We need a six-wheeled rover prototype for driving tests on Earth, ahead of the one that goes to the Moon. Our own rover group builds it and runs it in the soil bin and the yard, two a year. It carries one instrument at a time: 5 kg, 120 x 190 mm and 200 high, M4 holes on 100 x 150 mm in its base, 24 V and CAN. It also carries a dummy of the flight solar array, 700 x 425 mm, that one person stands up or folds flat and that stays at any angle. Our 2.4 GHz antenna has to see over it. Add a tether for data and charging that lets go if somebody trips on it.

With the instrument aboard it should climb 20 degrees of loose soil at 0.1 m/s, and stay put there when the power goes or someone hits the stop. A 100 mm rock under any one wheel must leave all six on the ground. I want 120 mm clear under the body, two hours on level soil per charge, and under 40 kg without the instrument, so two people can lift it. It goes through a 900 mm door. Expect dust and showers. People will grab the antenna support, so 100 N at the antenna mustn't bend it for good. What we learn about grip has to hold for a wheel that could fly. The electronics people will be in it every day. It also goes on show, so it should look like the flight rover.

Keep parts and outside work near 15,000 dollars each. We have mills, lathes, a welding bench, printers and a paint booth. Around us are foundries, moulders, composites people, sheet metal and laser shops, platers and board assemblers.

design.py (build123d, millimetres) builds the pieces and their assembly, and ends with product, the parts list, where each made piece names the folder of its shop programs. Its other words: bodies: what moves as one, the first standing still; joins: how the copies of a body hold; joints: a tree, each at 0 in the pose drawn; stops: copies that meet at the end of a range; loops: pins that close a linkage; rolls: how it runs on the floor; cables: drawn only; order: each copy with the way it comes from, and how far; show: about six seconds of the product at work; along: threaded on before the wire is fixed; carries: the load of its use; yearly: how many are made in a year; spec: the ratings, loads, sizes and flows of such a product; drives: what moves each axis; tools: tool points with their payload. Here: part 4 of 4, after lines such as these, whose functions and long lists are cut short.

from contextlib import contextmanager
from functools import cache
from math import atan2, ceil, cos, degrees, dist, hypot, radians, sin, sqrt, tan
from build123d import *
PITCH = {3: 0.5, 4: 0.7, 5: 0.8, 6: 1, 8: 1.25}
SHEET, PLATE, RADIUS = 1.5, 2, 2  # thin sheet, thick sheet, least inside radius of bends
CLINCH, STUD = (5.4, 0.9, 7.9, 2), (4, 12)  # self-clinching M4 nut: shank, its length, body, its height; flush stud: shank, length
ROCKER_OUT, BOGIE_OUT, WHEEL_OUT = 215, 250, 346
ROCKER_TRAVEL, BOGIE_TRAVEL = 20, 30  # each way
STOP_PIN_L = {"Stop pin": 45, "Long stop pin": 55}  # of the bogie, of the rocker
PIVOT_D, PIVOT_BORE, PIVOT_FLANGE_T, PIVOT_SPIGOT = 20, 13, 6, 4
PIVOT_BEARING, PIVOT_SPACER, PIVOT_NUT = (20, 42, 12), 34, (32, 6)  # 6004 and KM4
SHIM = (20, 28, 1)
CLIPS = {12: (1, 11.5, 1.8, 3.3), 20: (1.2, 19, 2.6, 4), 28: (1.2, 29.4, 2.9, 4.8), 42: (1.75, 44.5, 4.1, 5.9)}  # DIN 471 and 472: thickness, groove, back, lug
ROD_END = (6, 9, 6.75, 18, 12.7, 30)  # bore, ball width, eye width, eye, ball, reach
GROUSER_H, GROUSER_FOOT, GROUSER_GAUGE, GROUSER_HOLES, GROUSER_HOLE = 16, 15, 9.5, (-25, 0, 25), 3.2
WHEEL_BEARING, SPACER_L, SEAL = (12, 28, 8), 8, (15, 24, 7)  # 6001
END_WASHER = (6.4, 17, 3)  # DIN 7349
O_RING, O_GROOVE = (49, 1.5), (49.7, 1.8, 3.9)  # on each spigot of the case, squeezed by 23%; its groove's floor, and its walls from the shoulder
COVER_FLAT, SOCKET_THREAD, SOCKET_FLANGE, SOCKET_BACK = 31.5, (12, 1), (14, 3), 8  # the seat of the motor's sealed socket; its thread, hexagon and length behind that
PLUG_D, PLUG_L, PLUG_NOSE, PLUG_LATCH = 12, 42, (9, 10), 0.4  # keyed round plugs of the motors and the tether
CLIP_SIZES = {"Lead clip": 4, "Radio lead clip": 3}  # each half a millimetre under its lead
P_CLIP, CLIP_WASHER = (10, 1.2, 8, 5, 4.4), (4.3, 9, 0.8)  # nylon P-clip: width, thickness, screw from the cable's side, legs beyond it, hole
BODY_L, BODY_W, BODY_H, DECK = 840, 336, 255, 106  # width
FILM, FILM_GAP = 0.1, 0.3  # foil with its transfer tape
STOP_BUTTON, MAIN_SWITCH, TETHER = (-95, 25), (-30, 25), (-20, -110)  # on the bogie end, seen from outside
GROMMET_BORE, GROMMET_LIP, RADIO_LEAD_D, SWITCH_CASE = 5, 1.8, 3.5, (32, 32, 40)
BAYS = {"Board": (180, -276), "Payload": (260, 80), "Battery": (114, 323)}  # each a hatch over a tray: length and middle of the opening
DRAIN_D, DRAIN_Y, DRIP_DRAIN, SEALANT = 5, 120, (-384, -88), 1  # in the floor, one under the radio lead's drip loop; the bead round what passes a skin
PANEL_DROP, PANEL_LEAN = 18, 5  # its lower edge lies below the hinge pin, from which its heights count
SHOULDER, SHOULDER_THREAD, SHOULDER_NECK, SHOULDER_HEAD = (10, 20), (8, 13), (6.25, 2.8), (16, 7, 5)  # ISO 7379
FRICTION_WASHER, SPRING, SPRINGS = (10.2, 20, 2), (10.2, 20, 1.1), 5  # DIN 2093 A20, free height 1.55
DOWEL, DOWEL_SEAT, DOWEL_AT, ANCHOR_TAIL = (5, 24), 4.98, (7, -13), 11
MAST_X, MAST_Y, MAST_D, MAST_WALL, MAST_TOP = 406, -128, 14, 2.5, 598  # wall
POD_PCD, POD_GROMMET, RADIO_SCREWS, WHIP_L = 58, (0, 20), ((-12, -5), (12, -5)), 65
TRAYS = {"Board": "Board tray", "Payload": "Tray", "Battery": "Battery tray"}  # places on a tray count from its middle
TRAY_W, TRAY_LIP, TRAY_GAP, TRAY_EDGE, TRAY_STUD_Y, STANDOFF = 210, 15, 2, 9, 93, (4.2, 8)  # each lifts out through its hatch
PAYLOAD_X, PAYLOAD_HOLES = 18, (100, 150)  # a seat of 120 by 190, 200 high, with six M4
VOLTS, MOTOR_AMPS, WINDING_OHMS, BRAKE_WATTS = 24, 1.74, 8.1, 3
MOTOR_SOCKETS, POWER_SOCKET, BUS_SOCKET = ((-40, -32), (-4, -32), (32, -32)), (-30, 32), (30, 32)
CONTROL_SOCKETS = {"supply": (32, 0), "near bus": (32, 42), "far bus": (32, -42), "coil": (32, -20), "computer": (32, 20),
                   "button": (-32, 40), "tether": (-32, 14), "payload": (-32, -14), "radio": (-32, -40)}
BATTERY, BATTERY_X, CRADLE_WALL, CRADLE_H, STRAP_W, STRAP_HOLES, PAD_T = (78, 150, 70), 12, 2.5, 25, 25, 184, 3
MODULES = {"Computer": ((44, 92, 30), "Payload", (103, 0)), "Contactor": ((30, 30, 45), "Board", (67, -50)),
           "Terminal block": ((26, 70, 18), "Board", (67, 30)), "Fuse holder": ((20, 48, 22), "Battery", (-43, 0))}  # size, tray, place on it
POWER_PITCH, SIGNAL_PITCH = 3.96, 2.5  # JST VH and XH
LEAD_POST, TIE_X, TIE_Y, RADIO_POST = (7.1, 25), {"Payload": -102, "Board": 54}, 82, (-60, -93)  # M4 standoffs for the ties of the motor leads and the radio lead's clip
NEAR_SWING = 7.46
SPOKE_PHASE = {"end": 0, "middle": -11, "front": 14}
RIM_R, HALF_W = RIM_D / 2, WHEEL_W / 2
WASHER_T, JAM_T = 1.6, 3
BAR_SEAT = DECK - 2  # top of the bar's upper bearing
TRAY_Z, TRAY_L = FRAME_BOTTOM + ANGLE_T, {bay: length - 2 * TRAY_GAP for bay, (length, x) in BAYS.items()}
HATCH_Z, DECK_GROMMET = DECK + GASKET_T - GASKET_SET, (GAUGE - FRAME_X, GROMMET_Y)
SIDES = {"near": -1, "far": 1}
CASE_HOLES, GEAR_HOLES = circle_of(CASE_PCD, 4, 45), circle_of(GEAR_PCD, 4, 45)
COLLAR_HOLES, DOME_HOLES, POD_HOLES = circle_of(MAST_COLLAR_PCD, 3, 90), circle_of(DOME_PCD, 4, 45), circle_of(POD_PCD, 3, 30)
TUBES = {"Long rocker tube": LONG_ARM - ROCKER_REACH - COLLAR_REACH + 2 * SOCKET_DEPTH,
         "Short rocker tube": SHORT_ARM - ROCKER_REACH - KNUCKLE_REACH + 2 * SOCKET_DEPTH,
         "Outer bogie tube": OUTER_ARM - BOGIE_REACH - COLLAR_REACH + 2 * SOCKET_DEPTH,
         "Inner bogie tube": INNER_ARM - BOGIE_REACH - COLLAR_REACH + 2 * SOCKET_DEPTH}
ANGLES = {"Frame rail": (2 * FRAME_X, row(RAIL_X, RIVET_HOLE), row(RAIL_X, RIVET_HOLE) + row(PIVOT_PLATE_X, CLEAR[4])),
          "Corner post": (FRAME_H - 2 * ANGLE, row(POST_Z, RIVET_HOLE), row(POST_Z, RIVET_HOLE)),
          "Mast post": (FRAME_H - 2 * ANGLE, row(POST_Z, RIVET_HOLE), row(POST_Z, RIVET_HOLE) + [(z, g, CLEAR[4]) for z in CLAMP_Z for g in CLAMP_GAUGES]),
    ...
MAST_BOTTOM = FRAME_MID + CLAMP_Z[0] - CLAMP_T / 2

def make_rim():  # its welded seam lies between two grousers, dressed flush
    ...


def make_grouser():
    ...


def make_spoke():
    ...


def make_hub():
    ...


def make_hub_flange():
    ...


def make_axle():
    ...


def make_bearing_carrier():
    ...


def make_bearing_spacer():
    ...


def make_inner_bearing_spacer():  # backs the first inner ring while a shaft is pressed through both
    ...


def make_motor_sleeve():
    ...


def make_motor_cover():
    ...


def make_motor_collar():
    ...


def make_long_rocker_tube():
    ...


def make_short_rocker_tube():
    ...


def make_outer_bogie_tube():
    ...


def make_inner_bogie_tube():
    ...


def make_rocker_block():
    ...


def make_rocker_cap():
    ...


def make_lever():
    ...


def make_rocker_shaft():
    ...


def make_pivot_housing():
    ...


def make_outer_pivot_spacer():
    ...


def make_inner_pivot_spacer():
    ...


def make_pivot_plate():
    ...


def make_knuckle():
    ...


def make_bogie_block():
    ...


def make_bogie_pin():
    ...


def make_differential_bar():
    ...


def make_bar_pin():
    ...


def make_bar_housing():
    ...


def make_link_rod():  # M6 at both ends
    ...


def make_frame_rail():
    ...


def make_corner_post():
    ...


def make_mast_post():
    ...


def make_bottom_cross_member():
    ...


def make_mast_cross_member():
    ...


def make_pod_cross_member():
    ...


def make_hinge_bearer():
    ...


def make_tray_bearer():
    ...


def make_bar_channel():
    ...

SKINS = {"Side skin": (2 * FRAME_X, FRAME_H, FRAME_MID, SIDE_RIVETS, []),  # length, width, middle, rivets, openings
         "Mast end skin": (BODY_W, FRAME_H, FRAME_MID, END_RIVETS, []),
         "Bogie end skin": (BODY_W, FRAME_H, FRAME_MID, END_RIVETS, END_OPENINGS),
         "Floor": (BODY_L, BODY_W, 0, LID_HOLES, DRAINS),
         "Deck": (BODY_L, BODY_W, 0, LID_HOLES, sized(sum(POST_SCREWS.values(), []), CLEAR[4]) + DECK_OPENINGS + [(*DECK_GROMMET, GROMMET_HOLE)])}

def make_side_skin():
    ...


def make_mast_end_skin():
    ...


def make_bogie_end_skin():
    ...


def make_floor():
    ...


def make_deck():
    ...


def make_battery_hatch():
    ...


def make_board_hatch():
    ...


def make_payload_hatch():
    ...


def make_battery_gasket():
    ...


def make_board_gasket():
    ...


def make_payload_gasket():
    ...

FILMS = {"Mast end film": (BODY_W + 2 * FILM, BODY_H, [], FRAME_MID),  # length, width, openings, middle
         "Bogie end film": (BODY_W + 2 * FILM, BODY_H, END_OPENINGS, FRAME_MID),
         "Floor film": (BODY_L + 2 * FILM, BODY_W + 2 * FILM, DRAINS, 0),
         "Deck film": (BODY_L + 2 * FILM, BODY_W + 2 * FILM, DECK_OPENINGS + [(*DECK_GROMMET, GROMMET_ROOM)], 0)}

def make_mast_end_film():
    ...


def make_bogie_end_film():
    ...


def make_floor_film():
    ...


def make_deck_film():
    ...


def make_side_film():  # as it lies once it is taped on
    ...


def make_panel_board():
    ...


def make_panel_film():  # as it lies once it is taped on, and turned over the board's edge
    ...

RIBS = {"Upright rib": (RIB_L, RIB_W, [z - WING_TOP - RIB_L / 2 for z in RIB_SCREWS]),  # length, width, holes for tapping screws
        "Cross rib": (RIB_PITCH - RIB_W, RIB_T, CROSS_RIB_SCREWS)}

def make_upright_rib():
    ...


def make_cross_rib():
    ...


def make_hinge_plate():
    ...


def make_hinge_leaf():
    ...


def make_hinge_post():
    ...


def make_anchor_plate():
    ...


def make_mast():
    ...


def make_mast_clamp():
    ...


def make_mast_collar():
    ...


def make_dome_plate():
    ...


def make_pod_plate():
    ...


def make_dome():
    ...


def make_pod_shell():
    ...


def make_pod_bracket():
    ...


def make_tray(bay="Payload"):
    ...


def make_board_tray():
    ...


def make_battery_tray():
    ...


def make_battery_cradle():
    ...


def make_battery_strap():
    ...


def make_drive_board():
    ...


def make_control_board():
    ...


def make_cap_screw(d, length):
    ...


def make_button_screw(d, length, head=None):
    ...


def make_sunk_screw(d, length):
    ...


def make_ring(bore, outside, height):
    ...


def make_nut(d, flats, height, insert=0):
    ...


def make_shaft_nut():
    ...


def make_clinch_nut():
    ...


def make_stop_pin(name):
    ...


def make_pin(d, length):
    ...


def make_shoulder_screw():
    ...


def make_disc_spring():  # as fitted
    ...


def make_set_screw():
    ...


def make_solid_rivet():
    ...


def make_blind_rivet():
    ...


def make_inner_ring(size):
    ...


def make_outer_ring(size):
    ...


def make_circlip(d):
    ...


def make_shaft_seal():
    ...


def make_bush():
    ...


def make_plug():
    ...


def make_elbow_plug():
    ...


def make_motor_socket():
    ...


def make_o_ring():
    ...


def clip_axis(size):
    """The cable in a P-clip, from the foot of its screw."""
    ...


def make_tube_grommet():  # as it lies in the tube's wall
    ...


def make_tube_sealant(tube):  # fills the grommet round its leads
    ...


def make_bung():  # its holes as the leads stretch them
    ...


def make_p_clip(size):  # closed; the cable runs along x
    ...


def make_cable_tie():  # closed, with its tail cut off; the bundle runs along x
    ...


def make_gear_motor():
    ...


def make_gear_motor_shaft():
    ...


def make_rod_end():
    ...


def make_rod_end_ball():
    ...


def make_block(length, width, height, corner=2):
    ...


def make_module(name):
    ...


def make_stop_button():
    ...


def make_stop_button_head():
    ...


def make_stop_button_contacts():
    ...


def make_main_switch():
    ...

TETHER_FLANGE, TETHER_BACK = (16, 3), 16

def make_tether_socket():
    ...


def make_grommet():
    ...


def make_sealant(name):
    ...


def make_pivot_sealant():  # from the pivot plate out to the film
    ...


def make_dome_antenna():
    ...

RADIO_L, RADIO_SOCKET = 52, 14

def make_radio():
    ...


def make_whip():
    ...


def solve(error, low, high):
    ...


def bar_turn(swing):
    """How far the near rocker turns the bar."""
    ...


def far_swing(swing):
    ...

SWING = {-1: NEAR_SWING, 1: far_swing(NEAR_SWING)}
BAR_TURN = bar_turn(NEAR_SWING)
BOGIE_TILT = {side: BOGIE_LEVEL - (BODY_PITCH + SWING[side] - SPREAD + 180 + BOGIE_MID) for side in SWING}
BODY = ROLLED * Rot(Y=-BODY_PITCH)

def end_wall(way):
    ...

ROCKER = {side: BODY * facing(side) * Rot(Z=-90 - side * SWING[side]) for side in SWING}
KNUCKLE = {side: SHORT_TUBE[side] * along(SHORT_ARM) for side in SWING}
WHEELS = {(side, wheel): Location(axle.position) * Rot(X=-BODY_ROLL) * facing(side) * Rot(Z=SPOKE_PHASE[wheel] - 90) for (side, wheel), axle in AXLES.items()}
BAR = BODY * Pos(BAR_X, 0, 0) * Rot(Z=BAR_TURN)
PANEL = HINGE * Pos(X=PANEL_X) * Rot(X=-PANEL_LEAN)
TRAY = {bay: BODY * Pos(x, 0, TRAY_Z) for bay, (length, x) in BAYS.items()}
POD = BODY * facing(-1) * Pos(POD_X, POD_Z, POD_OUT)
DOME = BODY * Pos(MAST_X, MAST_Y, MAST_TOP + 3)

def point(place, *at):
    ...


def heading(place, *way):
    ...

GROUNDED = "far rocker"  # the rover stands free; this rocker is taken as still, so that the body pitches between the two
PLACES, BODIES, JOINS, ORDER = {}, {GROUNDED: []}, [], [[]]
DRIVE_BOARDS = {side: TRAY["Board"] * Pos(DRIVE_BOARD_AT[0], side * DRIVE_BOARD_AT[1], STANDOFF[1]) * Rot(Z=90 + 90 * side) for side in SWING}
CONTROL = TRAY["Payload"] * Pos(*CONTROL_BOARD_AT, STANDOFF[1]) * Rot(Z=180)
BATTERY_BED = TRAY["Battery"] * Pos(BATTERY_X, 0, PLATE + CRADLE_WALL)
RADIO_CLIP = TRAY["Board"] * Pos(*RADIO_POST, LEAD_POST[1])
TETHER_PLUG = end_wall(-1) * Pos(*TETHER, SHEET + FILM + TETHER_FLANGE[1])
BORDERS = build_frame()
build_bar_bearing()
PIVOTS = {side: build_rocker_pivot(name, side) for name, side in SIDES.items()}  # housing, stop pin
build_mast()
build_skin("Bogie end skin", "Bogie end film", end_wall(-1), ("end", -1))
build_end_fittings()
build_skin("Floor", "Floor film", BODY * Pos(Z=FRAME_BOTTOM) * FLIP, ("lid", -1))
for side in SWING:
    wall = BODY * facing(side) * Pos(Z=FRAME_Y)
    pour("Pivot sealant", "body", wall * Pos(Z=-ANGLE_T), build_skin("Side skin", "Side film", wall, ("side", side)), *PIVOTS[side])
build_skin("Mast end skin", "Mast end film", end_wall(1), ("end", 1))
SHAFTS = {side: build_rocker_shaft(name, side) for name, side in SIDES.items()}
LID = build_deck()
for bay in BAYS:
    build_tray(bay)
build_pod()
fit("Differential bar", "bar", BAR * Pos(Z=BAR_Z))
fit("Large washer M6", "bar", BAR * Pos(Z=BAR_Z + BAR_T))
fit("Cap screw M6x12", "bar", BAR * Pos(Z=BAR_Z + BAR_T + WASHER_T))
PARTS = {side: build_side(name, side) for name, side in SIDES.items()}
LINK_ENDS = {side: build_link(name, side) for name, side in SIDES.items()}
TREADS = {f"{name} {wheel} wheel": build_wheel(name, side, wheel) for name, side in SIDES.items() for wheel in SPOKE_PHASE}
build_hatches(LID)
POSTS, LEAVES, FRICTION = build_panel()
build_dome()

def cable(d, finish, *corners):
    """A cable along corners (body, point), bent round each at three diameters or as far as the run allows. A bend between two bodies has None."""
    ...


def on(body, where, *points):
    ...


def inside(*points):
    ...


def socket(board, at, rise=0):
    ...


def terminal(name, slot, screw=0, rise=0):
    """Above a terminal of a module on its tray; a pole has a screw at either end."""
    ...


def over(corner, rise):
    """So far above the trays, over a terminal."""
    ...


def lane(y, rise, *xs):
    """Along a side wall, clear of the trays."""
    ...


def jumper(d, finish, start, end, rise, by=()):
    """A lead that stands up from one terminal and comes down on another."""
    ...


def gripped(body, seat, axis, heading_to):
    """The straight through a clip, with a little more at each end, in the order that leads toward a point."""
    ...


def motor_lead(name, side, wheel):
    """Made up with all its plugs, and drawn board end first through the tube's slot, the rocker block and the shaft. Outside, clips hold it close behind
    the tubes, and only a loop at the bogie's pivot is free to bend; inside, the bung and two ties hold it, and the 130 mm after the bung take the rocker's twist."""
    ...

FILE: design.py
def harness():
    control = {name: socket(CONTROL, at) for name, at in CONTROL_SOCKETS.items()}
    pack = {name: on("body", BATTERY_BED, (-25, y, BATTERY[2])) for name, y in (("plus", -60), ("minus", -45), ("charge minus", 45), ("charge plus", 60))}
    fuse = {name: terminal("Fuse holder", slot) for name, slot in (("main out", -1.5), ("main in", -0.5), ("charge out", 0.5), ("charge in", 1.5))}
    wall, ground, fuse_x = end_wall(-1), 3, BAYS["Battery"][1] + MODULES["Fuse holder"][2][0]
    switch = {name: on("body", wall, *[(MAIN_SWITCH[0] + dx, MAIN_SWITCH[1] + dy, -SWITCH_CASE[2] - z) for z in (0, out)])
              for name, dx, dy, out in (("line", 8, 10, 30), ("link from", 8, 6, 10), ("link to", -8, 6, 10), ("motors", 8, -8, 30), ("logic", -8, -8, 30))}
    tether = [on("body", wall, *[(TETHER[0] + dx, TETHER[1] + dy, z) for z in (SHEET + FILM - TETHER_BACK, -32 - dx)]) for dx, dy in ((0, 3), (-3, -1), (3, -1))]
    block, red, black = "Terminal block", "red plastic", "black plastic"
    motor_plus, minus, plus = (-2.5, -1.5), (-0.5, 0.5), (1.5, 2.5)  # the block's poles, bridged in pairs
    leads = [jumper(3, red, pack["plus"], fuse["main in"], 100),
             cable(3, red, *fuse["main out"], *over(fuse["main out"], 48), *lane(-120, 48, fuse_x, -355), *switch["line"][::-1]),
             cable(2.6, red, *switch["link from"], *switch["link to"][::-1]),
             cable(3, red, *switch["motors"], *terminal(block, plus[1], -1, 56), *terminal(block, plus[1], -1)),
             jumper(3, black, pack["minus"], terminal(block, minus[1], 1), 92, lane(-128, 92, 260, -150)),
             jumper(3, red, terminal(block, plus[0], 1), terminal("Contactor", -0.5, 1), 108),
             jumper(3, red, terminal("Contactor", -0.5, -1), terminal(block, motor_plus[0], 1), 70),
             jumper(3.5, "grey plastic", control["computer"], terminal("Computer", 3.5), 45, lane(112, 45, -10, 183)),
             cable(2, red, *tether[1], *lane(120, 34, -385, fuse_x), *over(fuse["charge in"], 34), *fuse["charge in"]),
             jumper(2, red, fuse["charge out"], pack["charge plus"], 100),
             cable(2, black, *tether[2], *lane(126, 34, -389, 250), *over(pack["charge minus"], 115), *pack["charge minus"]),
             cable(3.5, "grey plastic", *tether[0], *lane(0, 88, -370), *over(control["tether"], 88), *control["tether"])]
    (x, y), (coil_x, coil_y) = CONTROL_SOCKETS["supply"], CONTROL_SOCKETS["coil"]
    supply = {way: socket(CONTROL, (x, y + way * POWER_PITCH / 2)) for way in (-1, 1)}
    leads += [cable(2.6, red, *switch["logic"], *over(supply[-1], 70), *supply[-1]), jumper(2.6, black, terminal(block, minus[1], -1), supply[1], 52)]
    for way, colour in ((-1, red), (1, black)):
        leads.append(jumper(1.6, colour, socket(CONTROL, (coil_x, coil_y + way * SIGNAL_PITCH / 2)), terminal("Contactor", 0.5, way), 59 + 2 * way))
    for (name, side), feed in zip(SIDES.items(), motor_plus):
        board, (x, y) = DRIVE_BOARDS[side], POWER_SOCKET
        leads += [jumper(2.6, red, terminal(block, feed, -1), socket(board, (x - POWER_PITCH / 2, y)), 37 + 3 * side),
                  jumper(2.6, black, terminal(block, minus[0], side), socket(board, (x + POWER_PITCH / 2, y)), 54 + 8 * side),
                  jumper(3.5, "grey plastic", control[f"{name} bus"], socket(board, BUS_SOCKET), 71 + 7 * side)]
    leads.append(cable(3.5, "yellow plastic", *control["button"], *over(control["button"], 100),
                       *on("body", wall, (*STOP_BUTTON, -90), (*STOP_BUTTON, SHEET + FILM - 47))))
    x, y = DECK_GROMMET  # the radio's small plug passes both holes, and the grommets are slit to go round its lead
    clip = gripped("body", RADIO_CLIP, clip_axis(CLIP_SIZES["Radio lead clip"]), point(BODY, x, y, 0))
    clip_x, clip_y, clip_z = (BODY.inverse() * Pos(clip[0][1])).position
    drip_loop = inside((DRIP_DRAIN[0] + 10, clip_y, clip_z), (DRIP_DRAIN[0], DRIP_DRAIN[1] - 6, TRAY_Z + 6), (x, y, TRAY_Z + 6))  # it hangs 20 under its clip, aft of the trays
    leads.append(cable(RADIO_LEAD_D, "black rubber", *control["radio"], *over(control["radio"], 115), *lane(clip_y, 115, clip_x + 50), *lane(clip_y, clip_z - TRAY_Z, clip_x + 4),
                       *drip_loop, *inside((x, y, DECK + 13), (x - 30, y, DECK + 22)),
                       *on("body", POD, (*POD_GROMMET, -22), (*POD_GROMMET, SHEET + RADIO_SOCKET))))
    x, z = MAST_X - 19, MAST_BOTTOM - 22
    leads.append(cable(3, "black rubber", *terminal("Computer", -3.5), *terminal("Computer", -3.5, 0, 20), *lane(MAST_Y, 37, 230, x), *inside((x, MAST_Y, z), (MAST_X, MAST_Y, z)),
                       *on("body", DOME, (0, 0, SHEET))))
    leads.append(cable(6, "light grey", *on("body", TETHER_PLUG, (0, 0, PLUG_L), (0, 0, PLUG_L + 20)),
                       *[(GROUNDED, at) for at in ((-530, 20, 85), (-590, 25, 28), (-680, 30, ground), (-1050, 10, ground))]))
    return leads + [lead for name, side in SIDES.items() for wheel in SPOKE_PHASE for lead in motor_lead(name, side, wheel)]


def copies(name, piece):
    return [where * piece for where in PLACES[name]]


if __name__ == "__main__":
    assembly = Compound(children=[
        *copies("Rim", make_rim()),  # Rim
        *copies("Grouser", make_grouser()),  # Grouser
        *copies("Spoke", make_spoke()),  # Spoke
        *copies("Hub", make_hub()),  # Hub
        *copies("Hub flange", make_hub_flange()),  # Hub flange
        *copies("Axle", make_axle()),  # Axle
        *copies("Bearing carrier", make_bearing_carrier()),  # Bearing carrier
        *copies("Bearing spacer", make_bearing_spacer()),  # Bearing spacer
        *copies("Inner bearing spacer", make_inner_bearing_spacer()),  # Inner bearing spacer
        *copies("Motor sleeve", make_motor_sleeve()),  # Motor sleeve
        *copies("Motor cover", make_motor_cover()),  # Motor cover
        *copies("Motor collar", make_motor_collar()),  # Motor collar
        *copies("Long rocker tube", make_long_rocker_tube()),  # Long rocker tube
        *copies("Short rocker tube", make_short_rocker_tube()),  # Short rocker tube
        *copies("Outer bogie tube", make_outer_bogie_tube()),  # Outer bogie tube
        *copies("Inner bogie tube", make_inner_bogie_tube()),  # Inner bogie tube
        *copies("Rocker block", make_rocker_block()),  # Rocker block
        *copies("Rocker cap", make_rocker_cap()),  # Rocker cap
        *copies("Lever", make_lever()),  # Lever
        *copies("Rocker shaft", make_rocker_shaft()),  # Rocker shaft
        *copies("Pivot housing", make_pivot_housing()),  # Pivot housing
        *copies("Outer pivot spacer", make_outer_pivot_spacer()),  # Outer pivot spacer
        *copies("Inner pivot spacer", make_inner_pivot_spacer()),  # Inner pivot spacer
        *copies("Pivot plate", make_pivot_plate()),  # Pivot plate
        *copies("Knuckle", make_knuckle()),  # Knuckle
        *copies("Bogie block", make_bogie_block()),  # Bogie block
        *copies("Bogie pin", make_bogie_pin()),  # Bogie pin
        *copies("Differential bar", make_differential_bar()),  # Differential bar
        *copies("Bar pin", make_bar_pin()),  # Bar pin
        *copies("Bar housing", make_bar_housing()),  # Bar housing
        *copies("Link rod", make_link_rod()),  # Link rod
        *copies("Frame rail", make_frame_rail()),  # Frame rail
        *copies("Corner post", make_corner_post()),  # Corner post
        *copies("Mast post", make_mast_post()),  # Mast post
        *copies("Bottom cross member", make_bottom_cross_member()),  # Bottom cross member
        *copies("Mast cross member", make_mast_cross_member()),  # Mast cross member
        *copies("Pod cross member", make_pod_cross_member()),  # Pod cross member
        *copies("Hinge bearer", make_hinge_bearer()),  # Hinge bearer
        *copies("Tray bearer", make_tray_bearer()),  # Tray bearer
        *copies("Bar channel", make_bar_channel()),  # Bar channel
        *copies("Side skin", make_side_skin()),  # Side skin
        *copies("Mast end skin", make_mast_end_skin()),  # Mast end skin
        *copies("Bogie end skin", make_bogie_end_skin()),  # Bogie end skin
        *copies("Floor", make_floor()),  # Floor
        *copies("Deck", make_deck()),  # Deck
        *copies("Battery hatch", make_battery_hatch()),  # Battery hatch
        *copies("Board hatch", make_board_hatch()),  # Board hatch
        *copies("Payload hatch", make_payload_hatch()),  # Payload hatch
        *copies("Battery gasket", make_battery_gasket()),  # Battery gasket
        *copies("Board gasket", make_board_gasket()),  # Board gasket
        *copies("Payload gasket", make_payload_gasket()),  # Payload gasket
        *copies("Side film", make_side_film()),  # Side film
        *copies("Mast end film", make_mast_end_film()),  # Mast end film
        *copies("Bogie end film", make_bogie_end_film()),  # Bogie end film
        *copies("Floor film", make_floor_film()),  # Floor film
        *copies("Deck film", make_deck_film()),  # Deck film
        *copies("Panel board", make_panel_board()),  # Panel board
        *copies("Panel film", make_panel_film()),  # Panel film
        *copies("Upright rib", make_upright_rib()),  # Upright rib
        *copies("Cross rib", make_cross_rib()),  # Cross rib
        *copies("Hinge plate", make_hinge_plate()),  # Hinge plate
        *copies("Hinge leaf", make_hinge_leaf()),  # Hinge leaf
        *copies("Hinge post", make_hinge_post()),  # Hinge post
        *copies("Anchor plate", make_anchor_plate()),  # Anchor plate
        *copies("Mast", make_mast()),  # Mast
        *copies("Mast clamp", make_mast_clamp()),  # Mast clamp
        *copies("Mast collar", make_mast_collar()),  # Mast collar
        *copies("Dome plate", make_dome_plate()),  # Dome plate
        *copies("Dome", make_dome()),  # Dome
        *copies("Pod shell", make_pod_shell()),  # Pod shell
        *copies("Pod plate", make_pod_plate()),  # Pod plate
        *copies("Pod bracket", make_pod_bracket()),  # Pod bracket
        *copies("Tray", make_tray()),  # Tray
        *copies("Board tray", make_board_tray()),  # Board tray
        *copies("Battery tray", make_battery_tray()),  # Battery tray
        *copies("Battery cradle", make_battery_cradle()),  # Battery cradle
        *copies("Battery strap", make_battery_strap()),  # Battery strap
        *copies("Drive board", make_drive_board()),  # Drive board
        *copies("Control board", make_control_board()),  # Control board
        *copies("Gear motor", make_gear_motor()),  # Gear motor
        *copies("Gear motor shaft", make_gear_motor_shaft()),  # Gear motor shaft
        *copies("Motor socket", make_motor_socket()),  # Motor socket
        *copies("Motor plug", make_plug()),  # Motor plug
        *copies("Elbow plug", make_elbow_plug()),  # Elbow plug
        *copies("O-ring", make_o_ring()),  # O-ring
        *copies("Small bearing inner ring", make_inner_ring(WHEEL_BEARING)),  # Small bearing inner ring
        *copies("Small bearing outer ring", make_outer_ring(WHEEL_BEARING)),  # Small bearing outer ring
        *copies("Rocker bearing inner ring", make_inner_ring(PIVOT_BEARING)),  # Rocker bearing inner ring
        *copies("Rocker bearing outer ring", make_outer_ring(PIVOT_BEARING)),  # Rocker bearing outer ring
        *copies("Shaft seal", make_shaft_seal()),  # Shaft seal
        *copies("Bogie bush", make_bush()),  # Bogie bush
        *copies("Tube grommet", make_tube_grommet()),  # Tube grommet
        *copies("Long tube sealant", make_tube_sealant("Long rocker tube")),  # Long tube sealant
        *copies("Short tube sealant", make_tube_sealant("Short rocker tube")),  # Short tube sealant
        *copies("Shaft bung", make_bung()),  # Shaft bung
        *copies("Lead clip", make_p_clip(CLIP_SIZES["Lead clip"])),  # Lead clip
        *copies("Radio lead clip", make_p_clip(CLIP_SIZES["Radio lead clip"])),  # Radio lead clip
        *copies("Cable tie", make_cable_tie()),  # Cable tie
        *copies("Lead post", make_ring(4, *LEAD_POST)),  # Lead post
        *copies("Shim", make_ring(SHIM[0] + 0.1, *SHIM[1:])),  # Shim
        *copies("Shaft nut", make_shaft_nut()),  # Shaft nut
        *copies("Shaft circlip 12", make_circlip(12)),  # Shaft circlip 12
        *copies("Shaft circlip 20", make_circlip(20)),  # Shaft circlip 20
        *copies("Bore circlip 28", make_circlip(28)),  # Bore circlip 28
        *copies("Bore circlip 42", make_circlip(42)),  # Bore circlip 42
        *copies("Stop pin", make_stop_pin("Stop pin")),  # Stop pin
        *copies("Long stop pin", make_stop_pin("Long stop pin")),  # Long stop pin
        *copies("Dowel pin", make_pin(*DOWEL)),  # Dowel pin
        *copies("Rod end", make_rod_end()),  # Rod end
        *copies("Rod end ball", make_rod_end_ball()),  # Rod end ball
        *copies("Battery", make_block(*BATTERY)),  # Battery
        *copies("Battery pad", make_block(STRAP_W, BATTERY[1] - 20, PAD_T)),  # Battery pad
        *copies("Computer", make_module("Computer")),  # Computer
        *copies("Contactor", make_module("Contactor")),  # Contactor
        *copies("Terminal block", make_module("Terminal block")),  # Terminal block
        *copies("Fuse holder", make_module("Fuse holder")),  # Fuse holder
        *copies("Stop button", make_stop_button()),  # Stop button
        *copies("Stop button head", make_stop_button_head()),  # Stop button head
        *copies("Stop button nut", make_ring(22, 29, 6)),  # Stop button nut
        *copies("Stop button contacts", make_stop_button_contacts()),  # Stop button contacts
        *copies("Main switch", make_main_switch()),  # Main switch
        *copies("Switch nut", make_nut(12, 15, 2.5)),  # Switch nut
        *copies("Tether socket", make_tether_socket()),  # Tether socket
        *copies("Tether socket nut", make_nut(12, 15, 2.5)),  # Tether socket nut
        *copies("Tether plug", make_plug()),  # Tether plug
        *copies("Grommet", make_grommet()),  # Grommet
        *copies("Housing sealant", make_sealant("Housing sealant")),  # Housing sealant
        *copies("Mast sealant", make_sealant("Mast sealant")),  # Mast sealant
        *copies("Pivot sealant", make_pivot_sealant()),  # Pivot sealant
        *copies("Grommet sealant", make_ring(RADIO_LEAD_D, GROMMET_BORE, SHEET + 2 * GROMMET_LIP)),  # Grommet sealant
        *copies("Dome antenna", make_dome_antenna()),  # Dome antenna
        *copies("Radio", make_radio()),  # Radio
        *copies("Whip antenna", make_whip()),  # Whip antenna
        *copies("Standoff", make_ring(3, *STANDOFF)),  # Standoff
        *copies("Grouser rivet", make_solid_rivet()),  # Grouser rivet
        *copies("Blind rivet", make_blind_rivet()),  # Blind rivet
        *copies("Set screw", make_set_screw()),  # Set screw
        *copies("Tapping screw", make_button_screw(2.9, 9.5, (5.5, 2.3, 2))),  # Tapping screw
        *copies("Rib screw", make_button_screw(2.9, 16, (5.5, 2.3, 2))),  # Rib screw
        *copies("Black screw M6x30", make_cap_screw(6, 30)),  # Black screw M6x30
        *copies("Black screw M8x10", make_button_screw(8, 10)),  # Black screw M8x10
        *copies("Lock nut M4", make_nut(4, 7, 3.2, 1.8)),  # Lock nut M4
        *copies("Lock nut M6", make_nut(6, 10, 5.2, 1.8)),  # Lock nut M6
        *copies("Jam nut", make_nut(6, 10, JAM_T)),  # Jam nut
        *copies("Clinch nut", make_clinch_nut()),  # Clinch nut
        *copies("Clinch stud", make_ring(0, *STUD)),  # Clinch stud
        *copies("Plain washer M4", make_ring(*CLIP_WASHER)),  # Plain washer M4
        *copies("Plain washer M6", make_ring(6.4, 12, WASHER_T)),  # Plain washer M6
        *copies("Plain washer M8", make_ring(8.4, 16, WASHER_T)),  # Plain washer M8
        *copies("Thick washer M6", make_ring(*END_WASHER)),  # Thick washer M6
        *copies("Large washer M6", make_ring(6.4, 18, WASHER_T)),  # Large washer M6
        *copies("Friction washer", make_ring(*FRICTION_WASHER)),  # Friction washer
        *copies("Disc spring", make_disc_spring()),  # Disc spring
        *copies("Shoulder screw", make_shoulder_screw()),  # Shoulder screw
        *copies("Button screw M3x8", make_button_screw(3, 8)),  # Button screw M3x8
        *copies("Button screw M4x6", make_button_screw(4, 6)),  # Button screw M4x6
        *copies("Button screw M4x8", make_button_screw(4, 8)),  # Button screw M4x8
        *copies("Button screw M4x10", make_button_screw(4, 10)),  # Button screw M4x10
        *copies("Button screw M4x12", make_button_screw(4, 12)),  # Button screw M4x12
        *copies("Button screw M4x20", make_button_screw(4, 20)),  # Button screw M4x20
        *copies("Button screw M8x12", make_button_screw(8, 12)),  # Button screw M8x12
        *copies("Cap screw M4x12", make_cap_screw(4, 12)),  # Cap screw M4x12
        *copies("Cap screw M4x20", make_cap_screw(4, 20)),  # Cap screw M4x20
        *copies("Cap screw M4x45", make_cap_screw(4, 45)),  # Cap screw M4x45
        *copies("Cap screw M4x50", make_cap_screw(4, 50)),  # Cap screw M4x50
        *copies("Cap screw M4x80", make_cap_screw(4, 80)),  # Cap screw M4x80
        *copies("Cap screw M5x16", make_cap_screw(5, 16)),  # Cap screw M5x16
        *copies("Cap screw M6x12", make_cap_screw(6, 12)),  # Cap screw M6x12
        *copies("Cap screw M6x20", make_cap_screw(6, 20)),  # Cap screw M6x20
        *copies("Sunk screw M4x10", make_sunk_screw(4, 10)),  # Sunk screw M4x10
        *copies("Sunk screw M4x12", make_sunk_screw(4, 12)),  # Sunk screw M4x12
    ])


# ---------------------------------------------------------------- product
ALLOY, SHEET_ALLOY, PROFILE_ALLOY, STAINLESS = "aluminium 6061-T6", "aluminium 5052-H32", "aluminium 6063-T6", "stainless steel 303"
BRIGHT, BLUE, BLACK, AMBER = "aluminium", "#1f74d8 anodised aluminium", "#141416 anodised aluminium", "#e8860f anodised aluminium"
MADE = [  # material, finish, pieces
    (SHEET_ALLOY, BLACK, ["Rim", "Dome plate", "Pod plate"]),
    (SHEET_ALLOY, "#454b57 anodised aluminium", ["Grouser"]),
    (SHEET_ALLOY, AMBER, ["Pod bracket", *[f"{bay} hatch" for bay in BAYS]]),
    (SHEET_ALLOY, BRIGHT, [*SKINS, *TRAYS.values(), "Battery strap"]),
    (ALLOY, BLUE, ["Rocker block", "Rocker cap", "Knuckle", "Bogie block", "Motor collar", "Motor sleeve", "Motor cover"]),
    (ALLOY, BLACK, ["Mast collar"]),
    (ALLOY, BRIGHT, ["Spoke", "Hub", "Hub flange", "Bearing carrier", "Bearing spacer", *TUBES, "Lever", "Pivot housing", "Outer pivot spacer", "Pivot plate",
                     "Differential bar", "Bar housing", "Hinge plate", "Hinge leaf", "Hinge post", "Mast clamp"]),
    ("aluminium 7075-T6", BRIGHT, ["Mast"]),
    (PROFILE_ALLOY, BRIGHT, [*ANGLES, "Bar channel"]),
    (PROFILE_ALLOY, "#9a9ea8 anodised aluminium", [*RIBS]),
    (STAINLESS, "stainless steel", ["Axle", "Rocker shaft", "Inner pivot spacer", "Inner bearing spacer", "Bogie pin", "Bar pin", "Link rod"]),
    ("stainless steel 304", "stainless steel", ["Anchor plate"]),
    ("foam", "black", [f"{bay} gasket" for bay in BAYS]),  # closed-cell EPDM, self-adhesive
    ("PET", "#e8860f aluminium foil", [*FILMS]),  # sold on the roll, metallised and tinted
    ("plywood", "plywood", ["Panel board"]),
    ("PA12", "#0c0d12 gloss paint", ["Dome"]),
    ("PA12", "#e6140f paint", ["Pod shell"]),
    ("PA12", "grey plastic", ["Battery cradle"]),
    ("FR4", "green", ["Drive board", "Control board"])]


def thread(d, start, end, at=(0, 0), male=False, pitch=None):
    return {"male": male, "d": d, "pitch": pitch or PITCH[d], "from": [*at, start], "to": [*at, end]}


def unit(name, material, finish, grams, *threads, **more):
    return {"bought": name, "material": material, "finish": finish, "grams": grams, **({"threads": list(threads)} if threads else {}), **more}


# 55 mN m at 2900 rpm, through 236:1 at 70%: 9 N m at 12 rpm, 0.15 m/s; the drivers chop the current at 1.74 A, 14 N m, and the gearhead bears 15.
GEAR_MOTOR = ("brushless planetary gear motor 42 mm, three stages, 121 long, 24 V, 30 W, 236:1, 9 N m, 12 rpm, with spring-applied brake 0.1 N m 3 W, "
              "Hall encoder, 10-pole header, 8 mm hexagon shaft")
SEALANT_NAME = "polyurethane sealant, a bead from the cartridge"
TETHER_NAME = "break-away connector, 5 poles, 5 A, IP67, M12 x 1 panel socket with sunk contacts and a plug that pulls out at 40 N"
ROD_END_NAME = "rod end ISO 12240-4 series K, female M6, lined, 6.8 kN"
BUTTON_NAME = "latching mushroom stop switch, 22 mm mounting, two NC contacts, 10 A"
RADIO_NAME = "telemetry radio modem 900 MHz, 12 V 2 W, with its screw-on whip"
BOUGHT = {
    "Gear motor": unit(GEAR_MOTOR, "steel", "steel", 730, *[thread(4, 0, -8, at) for at in GEAR_HOLES]),
    "Gear motor shaft": unit(GEAR_MOTOR, "steel C45", "steel", 18),
    "Motor socket": unit("keyed push-pull panel socket M12 x 1, 10 poles, 3 A, IP67, with its sealing ring and a flat tail of 100 mm", "brass", "chrome", 8,
                         thread(SOCKET_THREAD[0], -SOCKET_BACK, 0, male=True, pitch=SOCKET_THREAD[1])),

    **{name: unit(f"keyed push-pull cable plug 12 mm, {shape}, 10 poles, 3 A, IP67, with cable collet and bend relief", "PA6 with brass contacts", "black plastic", grams)
       for name, shape, grams in (("Motor plug", "straight", 9), ("Elbow plug", "angled", 11))},
    "O-ring": {"bought": f"ORING {O_RING[0]}x{O_RING[1]}"},
    **{f"{kind} bearing {ring} ring": {"bought": f"BEARING {size}"} for kind, size in (("Small", 6001), ("Rocker", 6004)) for ring in ("inner", "outer")},  # sealed, 2RS
    "Shaft seal": unit("rotary shaft seal 15 x 24 x 7, type A, nbr", "rubber", "black rubber", 4.5),
    "Bogie bush": unit("flanged composite bush 20 x 23 x 11.5, flange 30", "mild steel strip with sintered bronze and PTFE lining", "tin-plated steel", 12),
    "Tube grommet": unit("open oval rubber grommet for a 25 x 12 slot, 3 mm wall", "rubber", "black rubber", 0.7, flexible=True),  # slit, to go round the leads
    "Shaft bung": unit("slit cable bung, EPDM, for a 13 mm bore and three cables of 4.5", "rubber EPDM", "black rubber", 1.7),
    **{name: unit(f"nylon P-clip {size} mm, 10 wide, M4, black", "pa6", "black plastic", 0.55, flexible=True) for name, size in CLIP_SIZES.items()},
    "Cable tie": unit("nylon cable tie with an eye for M4, 3.6 wide, 180 N", "pa66", "natural white nylon", 0.81),
    "Lead post": {"bought": f"STANDOFF M4x{LEAD_POST[1]}"},
    "Shim": unit("shim ring DIN 988 20 x 28 x 1", "spring steel", "steel", 2.4),
    "Shaft nut": unit("shaft nut KM4, M20 x 1", "steel", "zinc steel", 19, thread(PIVOT_D, 0, PIVOT_NUT[1], pitch=1)),
    **{f"{kind} circlip {d}": unit(f"{kind.lower()} circlip DIN {din} {d} x {CLIPS[d][0]}", "spring steel", "blackened spring steel", grams, flexible=True)
       for kind, din, d, grams in (("Shaft", 471, 12, 0.5), ("Shaft", 471, 20, 1.3), ("Bore", 472, 28, 1.8), ("Bore", 472, 42, 5.4))},
    **{name: unit(f"hardened dowel pin 12 m6 x {length}, stainless steel C1, ISO 8734", "hardened stainless steel 420, 50 HRC", "ground steel", round(0.878 * length, 1))
       for name, length in STOP_PIN_L.items()},
    "Dowel pin": {"bought": "ISO2338 5x24"},
    "Rod end": unit(ROD_END_NAME, "zinc steel", "zinc steel", 19.6, thread(6, -ROD_END[5], 12 - ROD_END[5])),
    "Rod end ball": unit(ROD_END_NAME, "bearing steel", "chrome", 5.4),
    "Battery": unit("lithium-ion battery pack 7S4P, 24 V, 10 Ah, 240 Wh, with protection board, thermistor and a separate diode-blocked charge port", "cells in PVC sleeve", "#2a55b8 plastic", 1450),
    "Side film": unit("metallised polyester foil, amber, 0.05 thick, with transfer tape, from the roll", "PET", "#e8860f aluminium foil", 29),
    "Panel film": unit("polyester foil, black, 0.05 thick, with transfer tape, from the roll", "PET", "#2b2c30 plastic", 42),
    "Battery pad": unit("self-adhesive foam strip 25 x 4", "foam", "black", 2),
    "Computer": unit("single-board computer with Wi-Fi in a finned case, 5 V 5 W", "aluminium", "black", 170),
    "Contactor": unit("DC contactor 24 V coil, 40 A, normally open", "PA6", "black plastic", 70),
    "Terminal block": unit("barrier terminal block, 6 poles bridged in pairs, 30 A", "PA6", "black plastic", 55),
    "Fuse holder": unit("two-way blade fuse holder with a 20 A and a 5 A fuse", "PA6", "black plastic", 32),
    "Stop button": unit(BUTTON_NAME, "pa6", "black plastic", 14, thread(22, -13, -0.5, male=True, pitch=1.5)),
    "Stop button head": unit(BUTTON_NAME, "pa6", "red plastic", 14),
    "Stop button nut": unit(BUTTON_NAME, "pa6", "grey plastic", 4, thread(22, 0, 6, pitch=1.5)),
    "Stop button contacts": unit(BUTTON_NAME, "pa6", "grey plastic", 28),
    "Main switch": unit("toggle switch and circuit breaker, 2 poles with common trip, 15 A at 32 V DC, sealed M12 x 1 bush", "PA6 and brass", "chrome", 70, thread(12, 0, 11, male=True, pitch=1)),
    "Switch nut": unit("panel nut M12 x 1", "brass", "chrome", 1.8, thread(12, 0, 2.5, pitch=1)),
    "Tether socket": unit(TETHER_NAME, "brass", "chrome", 12, thread(12, -10, 0, male=True, pitch=1)),
    "Tether socket nut": unit(TETHER_NAME, "brass", "chrome", 1.8, thread(12, 0, 2.5, pitch=1)),
    "Tether plug": unit(TETHER_NAME, "TPU with brass contacts", "light grey", 9),
    "Grommet": unit("rubber grommet for an 8 mm hole, 8 x 5, 1.5 mm panel", "rubber", "black rubber", 0.5, flexible=True),
    **{name: unit(SEALANT_NAME, "rubber", "clear", grams) for name, grams in (("Housing sealant", 0.2), ("Mast sealant", 0.1), ("Pivot sealant", 1.3), ("Grommet sealant", 0.06),
                                                                              ("Long tube sealant", 1), ("Short tube sealant", 0.8))},
    "Dome antenna": unit("omnidirectional antenna 2.4 GHz, 70 mm base", "ABS", "white plastic", 110, *[thread(4, 0, 8, at) for at in COLLAR_HOLES]),
    "Radio": unit(RADIO_NAME, "aluminium", "aluminium", 70, *[thread(4, 0, 8, at) for at in RADIO_SCREWS],
                  thread(6, RADIO_L, RADIO_L + 8, male=True, pitch=0.7)),  # an SMA jack, whose thread is 1/4-36
    "Whip antenna": unit(RADIO_NAME, "TPE", "white plastic", 8, thread(6, 0, 8, pitch=0.7)),
    "Standoff": {"bought": "STANDOFF M3x8"},
    "Grouser rivet": {"bought": "RIVET 3x3.5", "material": "aluminium", "finish": "aluminium"},
    "Blind rivet": unit("countersunk blind rivet ISO 15978, 3.2 x 8", "aluminium AlMg3.5", "aluminium", 0.4, set=True),
    "Set screw": {"bought": "ISO4026 M3x3"},
    "Tapping screw": {"bought": "TAPPING 2.9x9.5"},
    "Rib screw": {"bought": "TAPPING 2.9x16"},
    "Black screw M6x30": {"bought": "ISO4762 M6x30", "finish": "blackened steel"},
    "Black screw M8x10": {"bought": "ISO7380 M8x10", "finish": "blackened steel"},
    "Jam nut": {"bought": "ISO4035 M6"},
    "Thick washer M6": unit("thick washer DIN 7349 M6, 6.4 x 17 x 3", "stainless steel", "stainless steel", 4.6),
    "Large washer M6": unit("large washer ISO 7093 M6", "stainless steel", "stainless steel", 2.8),
    "Clinch nut": {"bought": "CLINCH M4"},
    "Clinch stud": {"bought": "STUD M4x12"},
    "Friction washer": unit("friction washer 10.2 x 20 x 2", "phenolic laminate", "brown plastic", 0.6),
    "Disc spring": unit("stainless disc spring DIN 2093 A, 20 x 10.2 x 1.1, free height 1.55, 1.5 kN", "stainless spring steel 301", "stainless steel", 2),
    "Shoulder screw": unit("shoulder screw 10 x 20, M8, ISO 7379, A2", "stainless steel 304", "stainless steel", 26.6,
                           thread(SHOULDER_THREAD[0], -SHOULDER_NECK[1], -SHOULDER_THREAD[1], male=True)),
    **{name: {"bought": f"{standard} {name.split()[-1]}", "finish": "stainless steel"} for name in PLACES
       for kind, standard in (("Cap screw", "ISO4762"), ("Button screw", "ISO7380"), ("Sunk screw", "ISO10642"), ("Lock nut", "ISO10511"), ("Plain washer", "ISO7089")) if name.startswith(kind)}}

ACROSS, UP, AHEAD = heading(BODY, 0, -1, 0), heading(BODY, 0, 0, 1), heading(BODY, 1, 0, 0)
# the first rocker to meet its stop ends the travel of both
NEAR_RANGE = (max(-ROCKER_TRAVEL, solve(lambda a: far_swing(a) - ROCKER_TRAVEL, -22, 0)), min(ROCKER_TRAVEL, solve(lambda a: far_swing(a) + ROCKER_TRAVEL, 0, 22)))
FAR_RANGE, BAR_RANGE = sorted(SWING[1] - far_swing(a) for a in NEAR_RANGE), sorted(bar_turn(a) - BAR_TURN for a in NEAR_RANGE)
JOINTS, STOPS, DRIVES = [], [], []
for name, side in reversed(SIDES.items()):
    rocker, bogie = f"{name} rocker", f"{name} bogie"
    bogie_range = [way * BOGIE_TRAVEL - BOGIE_TILT[side] for way in (-1, 1)]
    pivot = {"on": rocker, "moves": "body", "range": FAR_RANGE} if rocker == GROUNDED else {"on": "body", "moves": rocker, "range": [a - NEAR_SWING for a in NEAR_RANGE], "holds_by": "load"}
    JOINTS += [{"name": rocker, "type": "hinge", "at": point(ROCKER[side], 0, 0, ROCKER_OUT), "axis": ACROSS, **pivot},
               {"name": bogie, "type": "hinge", "on": rocker, "moves": bogie, "at": point(KNUCKLE[side], 0, 0, ROCKER_OUT), "axis": ACROSS, "range": bogie_range, "holds_by": "load"},
               {"name": f"{name} link", "type": "ball", "on": rocker, "moves": f"{name} link", "at": LINK_ENDS[side][0], "axis": ACROSS}]
    STOPS += [{"joint": bogie, "at": at, "between": [PARTS[side]["stop"], PARTS[side]["knuckle"]]} for at in bogie_range]
    for wheel in SPOKE_PHASE:
        joint = f"{name} {wheel} wheel"
        JOINTS.append({"name": joint, "type": "hinge", "on": rocker if wheel == "front" else bogie, "moves": joint,
                       "at": point(WHEELS[side, wheel], 0, 0, WHEEL_OUT), "axis": heading(BODY, 0, 1, 0)})
        DRIVES.append({"joint": joint, "by": PARTS[side][wheel], "rated": 9, "peak": 14, "speed": 74, "brake": True})
PANEL_RANGE = [-PANEL_LEAN, 90 - PANEL_LEAN]
JOINTS += [{"name": "differential", "type": "hinge", "on": "body", "moves": "bar", "at": point(BAR, 0, 0, BAR_SEAT), "axis": UP, "range": BAR_RANGE},
           {"name": "panel", "type": "hinge", "on": "body", "moves": "panel", "at": point(PANEL), "axis": heading(BODY, -1, 0, 0),
            "range": PANEL_RANGE, "holds_by": [FRICTION[0], LEAVES[0]]},
           {"name": "stop button", "type": "slide", "on": "body", "moves": "button", "at": point(end_wall(-1), *STOP_BUTTON, 30), "axis": AHEAD,
            "range": [0, 5], "holds_by": ["Stop button-1", "Stop button head-1"]}]
STOPS += [{"joint": "panel", "at": at, "between": [LEAVES[0], POSTS[0]]} for at in PANEL_RANGE]
STOPS += [{"joint": joint, "at": at, "between": [PIVOTS[side][1], PARTS[side]["lever"]]} for swing in NEAR_RANGE for side in [-1 if abs(swing) == ROCKER_TRAVEL else 1]
          for joint, at in (("near rocker", swing - NEAR_SWING), ("far rocker", SWING[1] - far_swing(swing)), ("differential", bar_turn(swing) - BAR_TURN))]
RAISED, SHOW_RUN = "near front wheel", 280

product = {
    "name": "Six-wheeled lunar rover prototype",
    "yearly": 2,
    "pieces": {**{name: {"folder": name.lower().replace(" ", "_"), "material": material, "finish": finish} for material, finish, names in MADE for name in names}, **BOUGHT},
    "bodies": BODIES,
    "joins": JOINS,
    "joints": JOINTS,
    "stops": STOPS,
    "loops": [{"between": [f"{name} link", "bar"], "type": "ball", "at": LINK_ENDS[side][1], "axis": UP} for name, side in SIDES.items()],
    "drives": DRIVES,
    "rolls": {"along": [1, 0, 0], "wheels": [[joint, *grousers] for joint, grousers in TREADS.items() if joint != RAISED]},
    "tools": [{"on": "Tray-1", "at": point(TRAY["Payload"], PAYLOAD_X, 0, 100), "payload_kg": 5}],
    "carries": [{"on": ["Tray-1"], "newtons": 50}],
    # Supply. Pack, 24 V, 20 A back-up fuse: to both poles of the main switch, a 15 A breaker. One pole feeds the terminal block, whose three pairs
    #   are plus, minus and motor plus (2.5 mm2); the other feeds the control board, so that motors which the wheels drive cannot keep it alive.
    # Motor rail, 24 V, 10.5 A at peak: through the contactor to two drive boards (2 x 1.25 mm2 each), each with a 7 A fuse and a 30 V suppressor.
    #   Each has three three-phase drivers that chop at 1.74 A, and makes its own 5 V for the Hall sensors.
    #   Each motor has one lead with its three phases, five Hall wires and two brake wires.
    # Brake rail, 24 V, 0.75 A, with its own 2 A time-lag fuse on the control board: through the stop button's second contact and a switch that the
    #   contactor's coil voltage holds on, then along the bus leads to three brake switches of 0.13 A on each drive board. It has no path to the motor rail.
    # Logic rail, 24 V, 2 A time-lag fuse on the control board: its converters give 12 V, 1 A for the radio and 5 V, 1.5 A for the computer (JST XH). The
    #   payload's socket (Micro-Fit, which no other plug fits) has CAN and 24 V behind a 1 A fuse. It carries the inertial sensor, and a bus lead runs to each drive board.
    # Stop circuit: the button's first contact lies in the contactor's coil circuit and cuts the drives; its second opens the brake rail, so that the six
    #   brakes fall in without the firmware, downhill too. The logic stays on. The main switch, off or tripped, cuts all three rails from the pack and from each other.
    # Charging: the tether comes from a 29.4 V, 3 A constant-current charger, and goes through a 5 A fuse to the pack's charge port, ahead of
    #   the main switch: the pack charges with the rover off, and off leaves all behind the switch dead. Its other three poles are CAN and its ground.
    # The computer's coaxial lead runs up the mast to the antenna.
    "cables": harness(),
    "order": ORDER[0],
    "show": [{"move": {"roll": SHOW_RUN, RAISED: round(degrees(SHOW_RUN / (RIM_R + GROUSER_H)))}, "seconds": 2},
             {"move": {"near rocker": -6.5, "near bogie": 19}, "seconds": 1.5},
             {"move": {"near bogie": 5}, "seconds": 1},
             {"move": {"near rocker": 0, "near bogie": 0, "panel": PANEL_RANGE[1]}, "seconds": 1.5},
             {"move": {"panel": 0}, "seconds": 1.2}],
    "spec": {"grams": 35000, "volts": VOLTS},
}
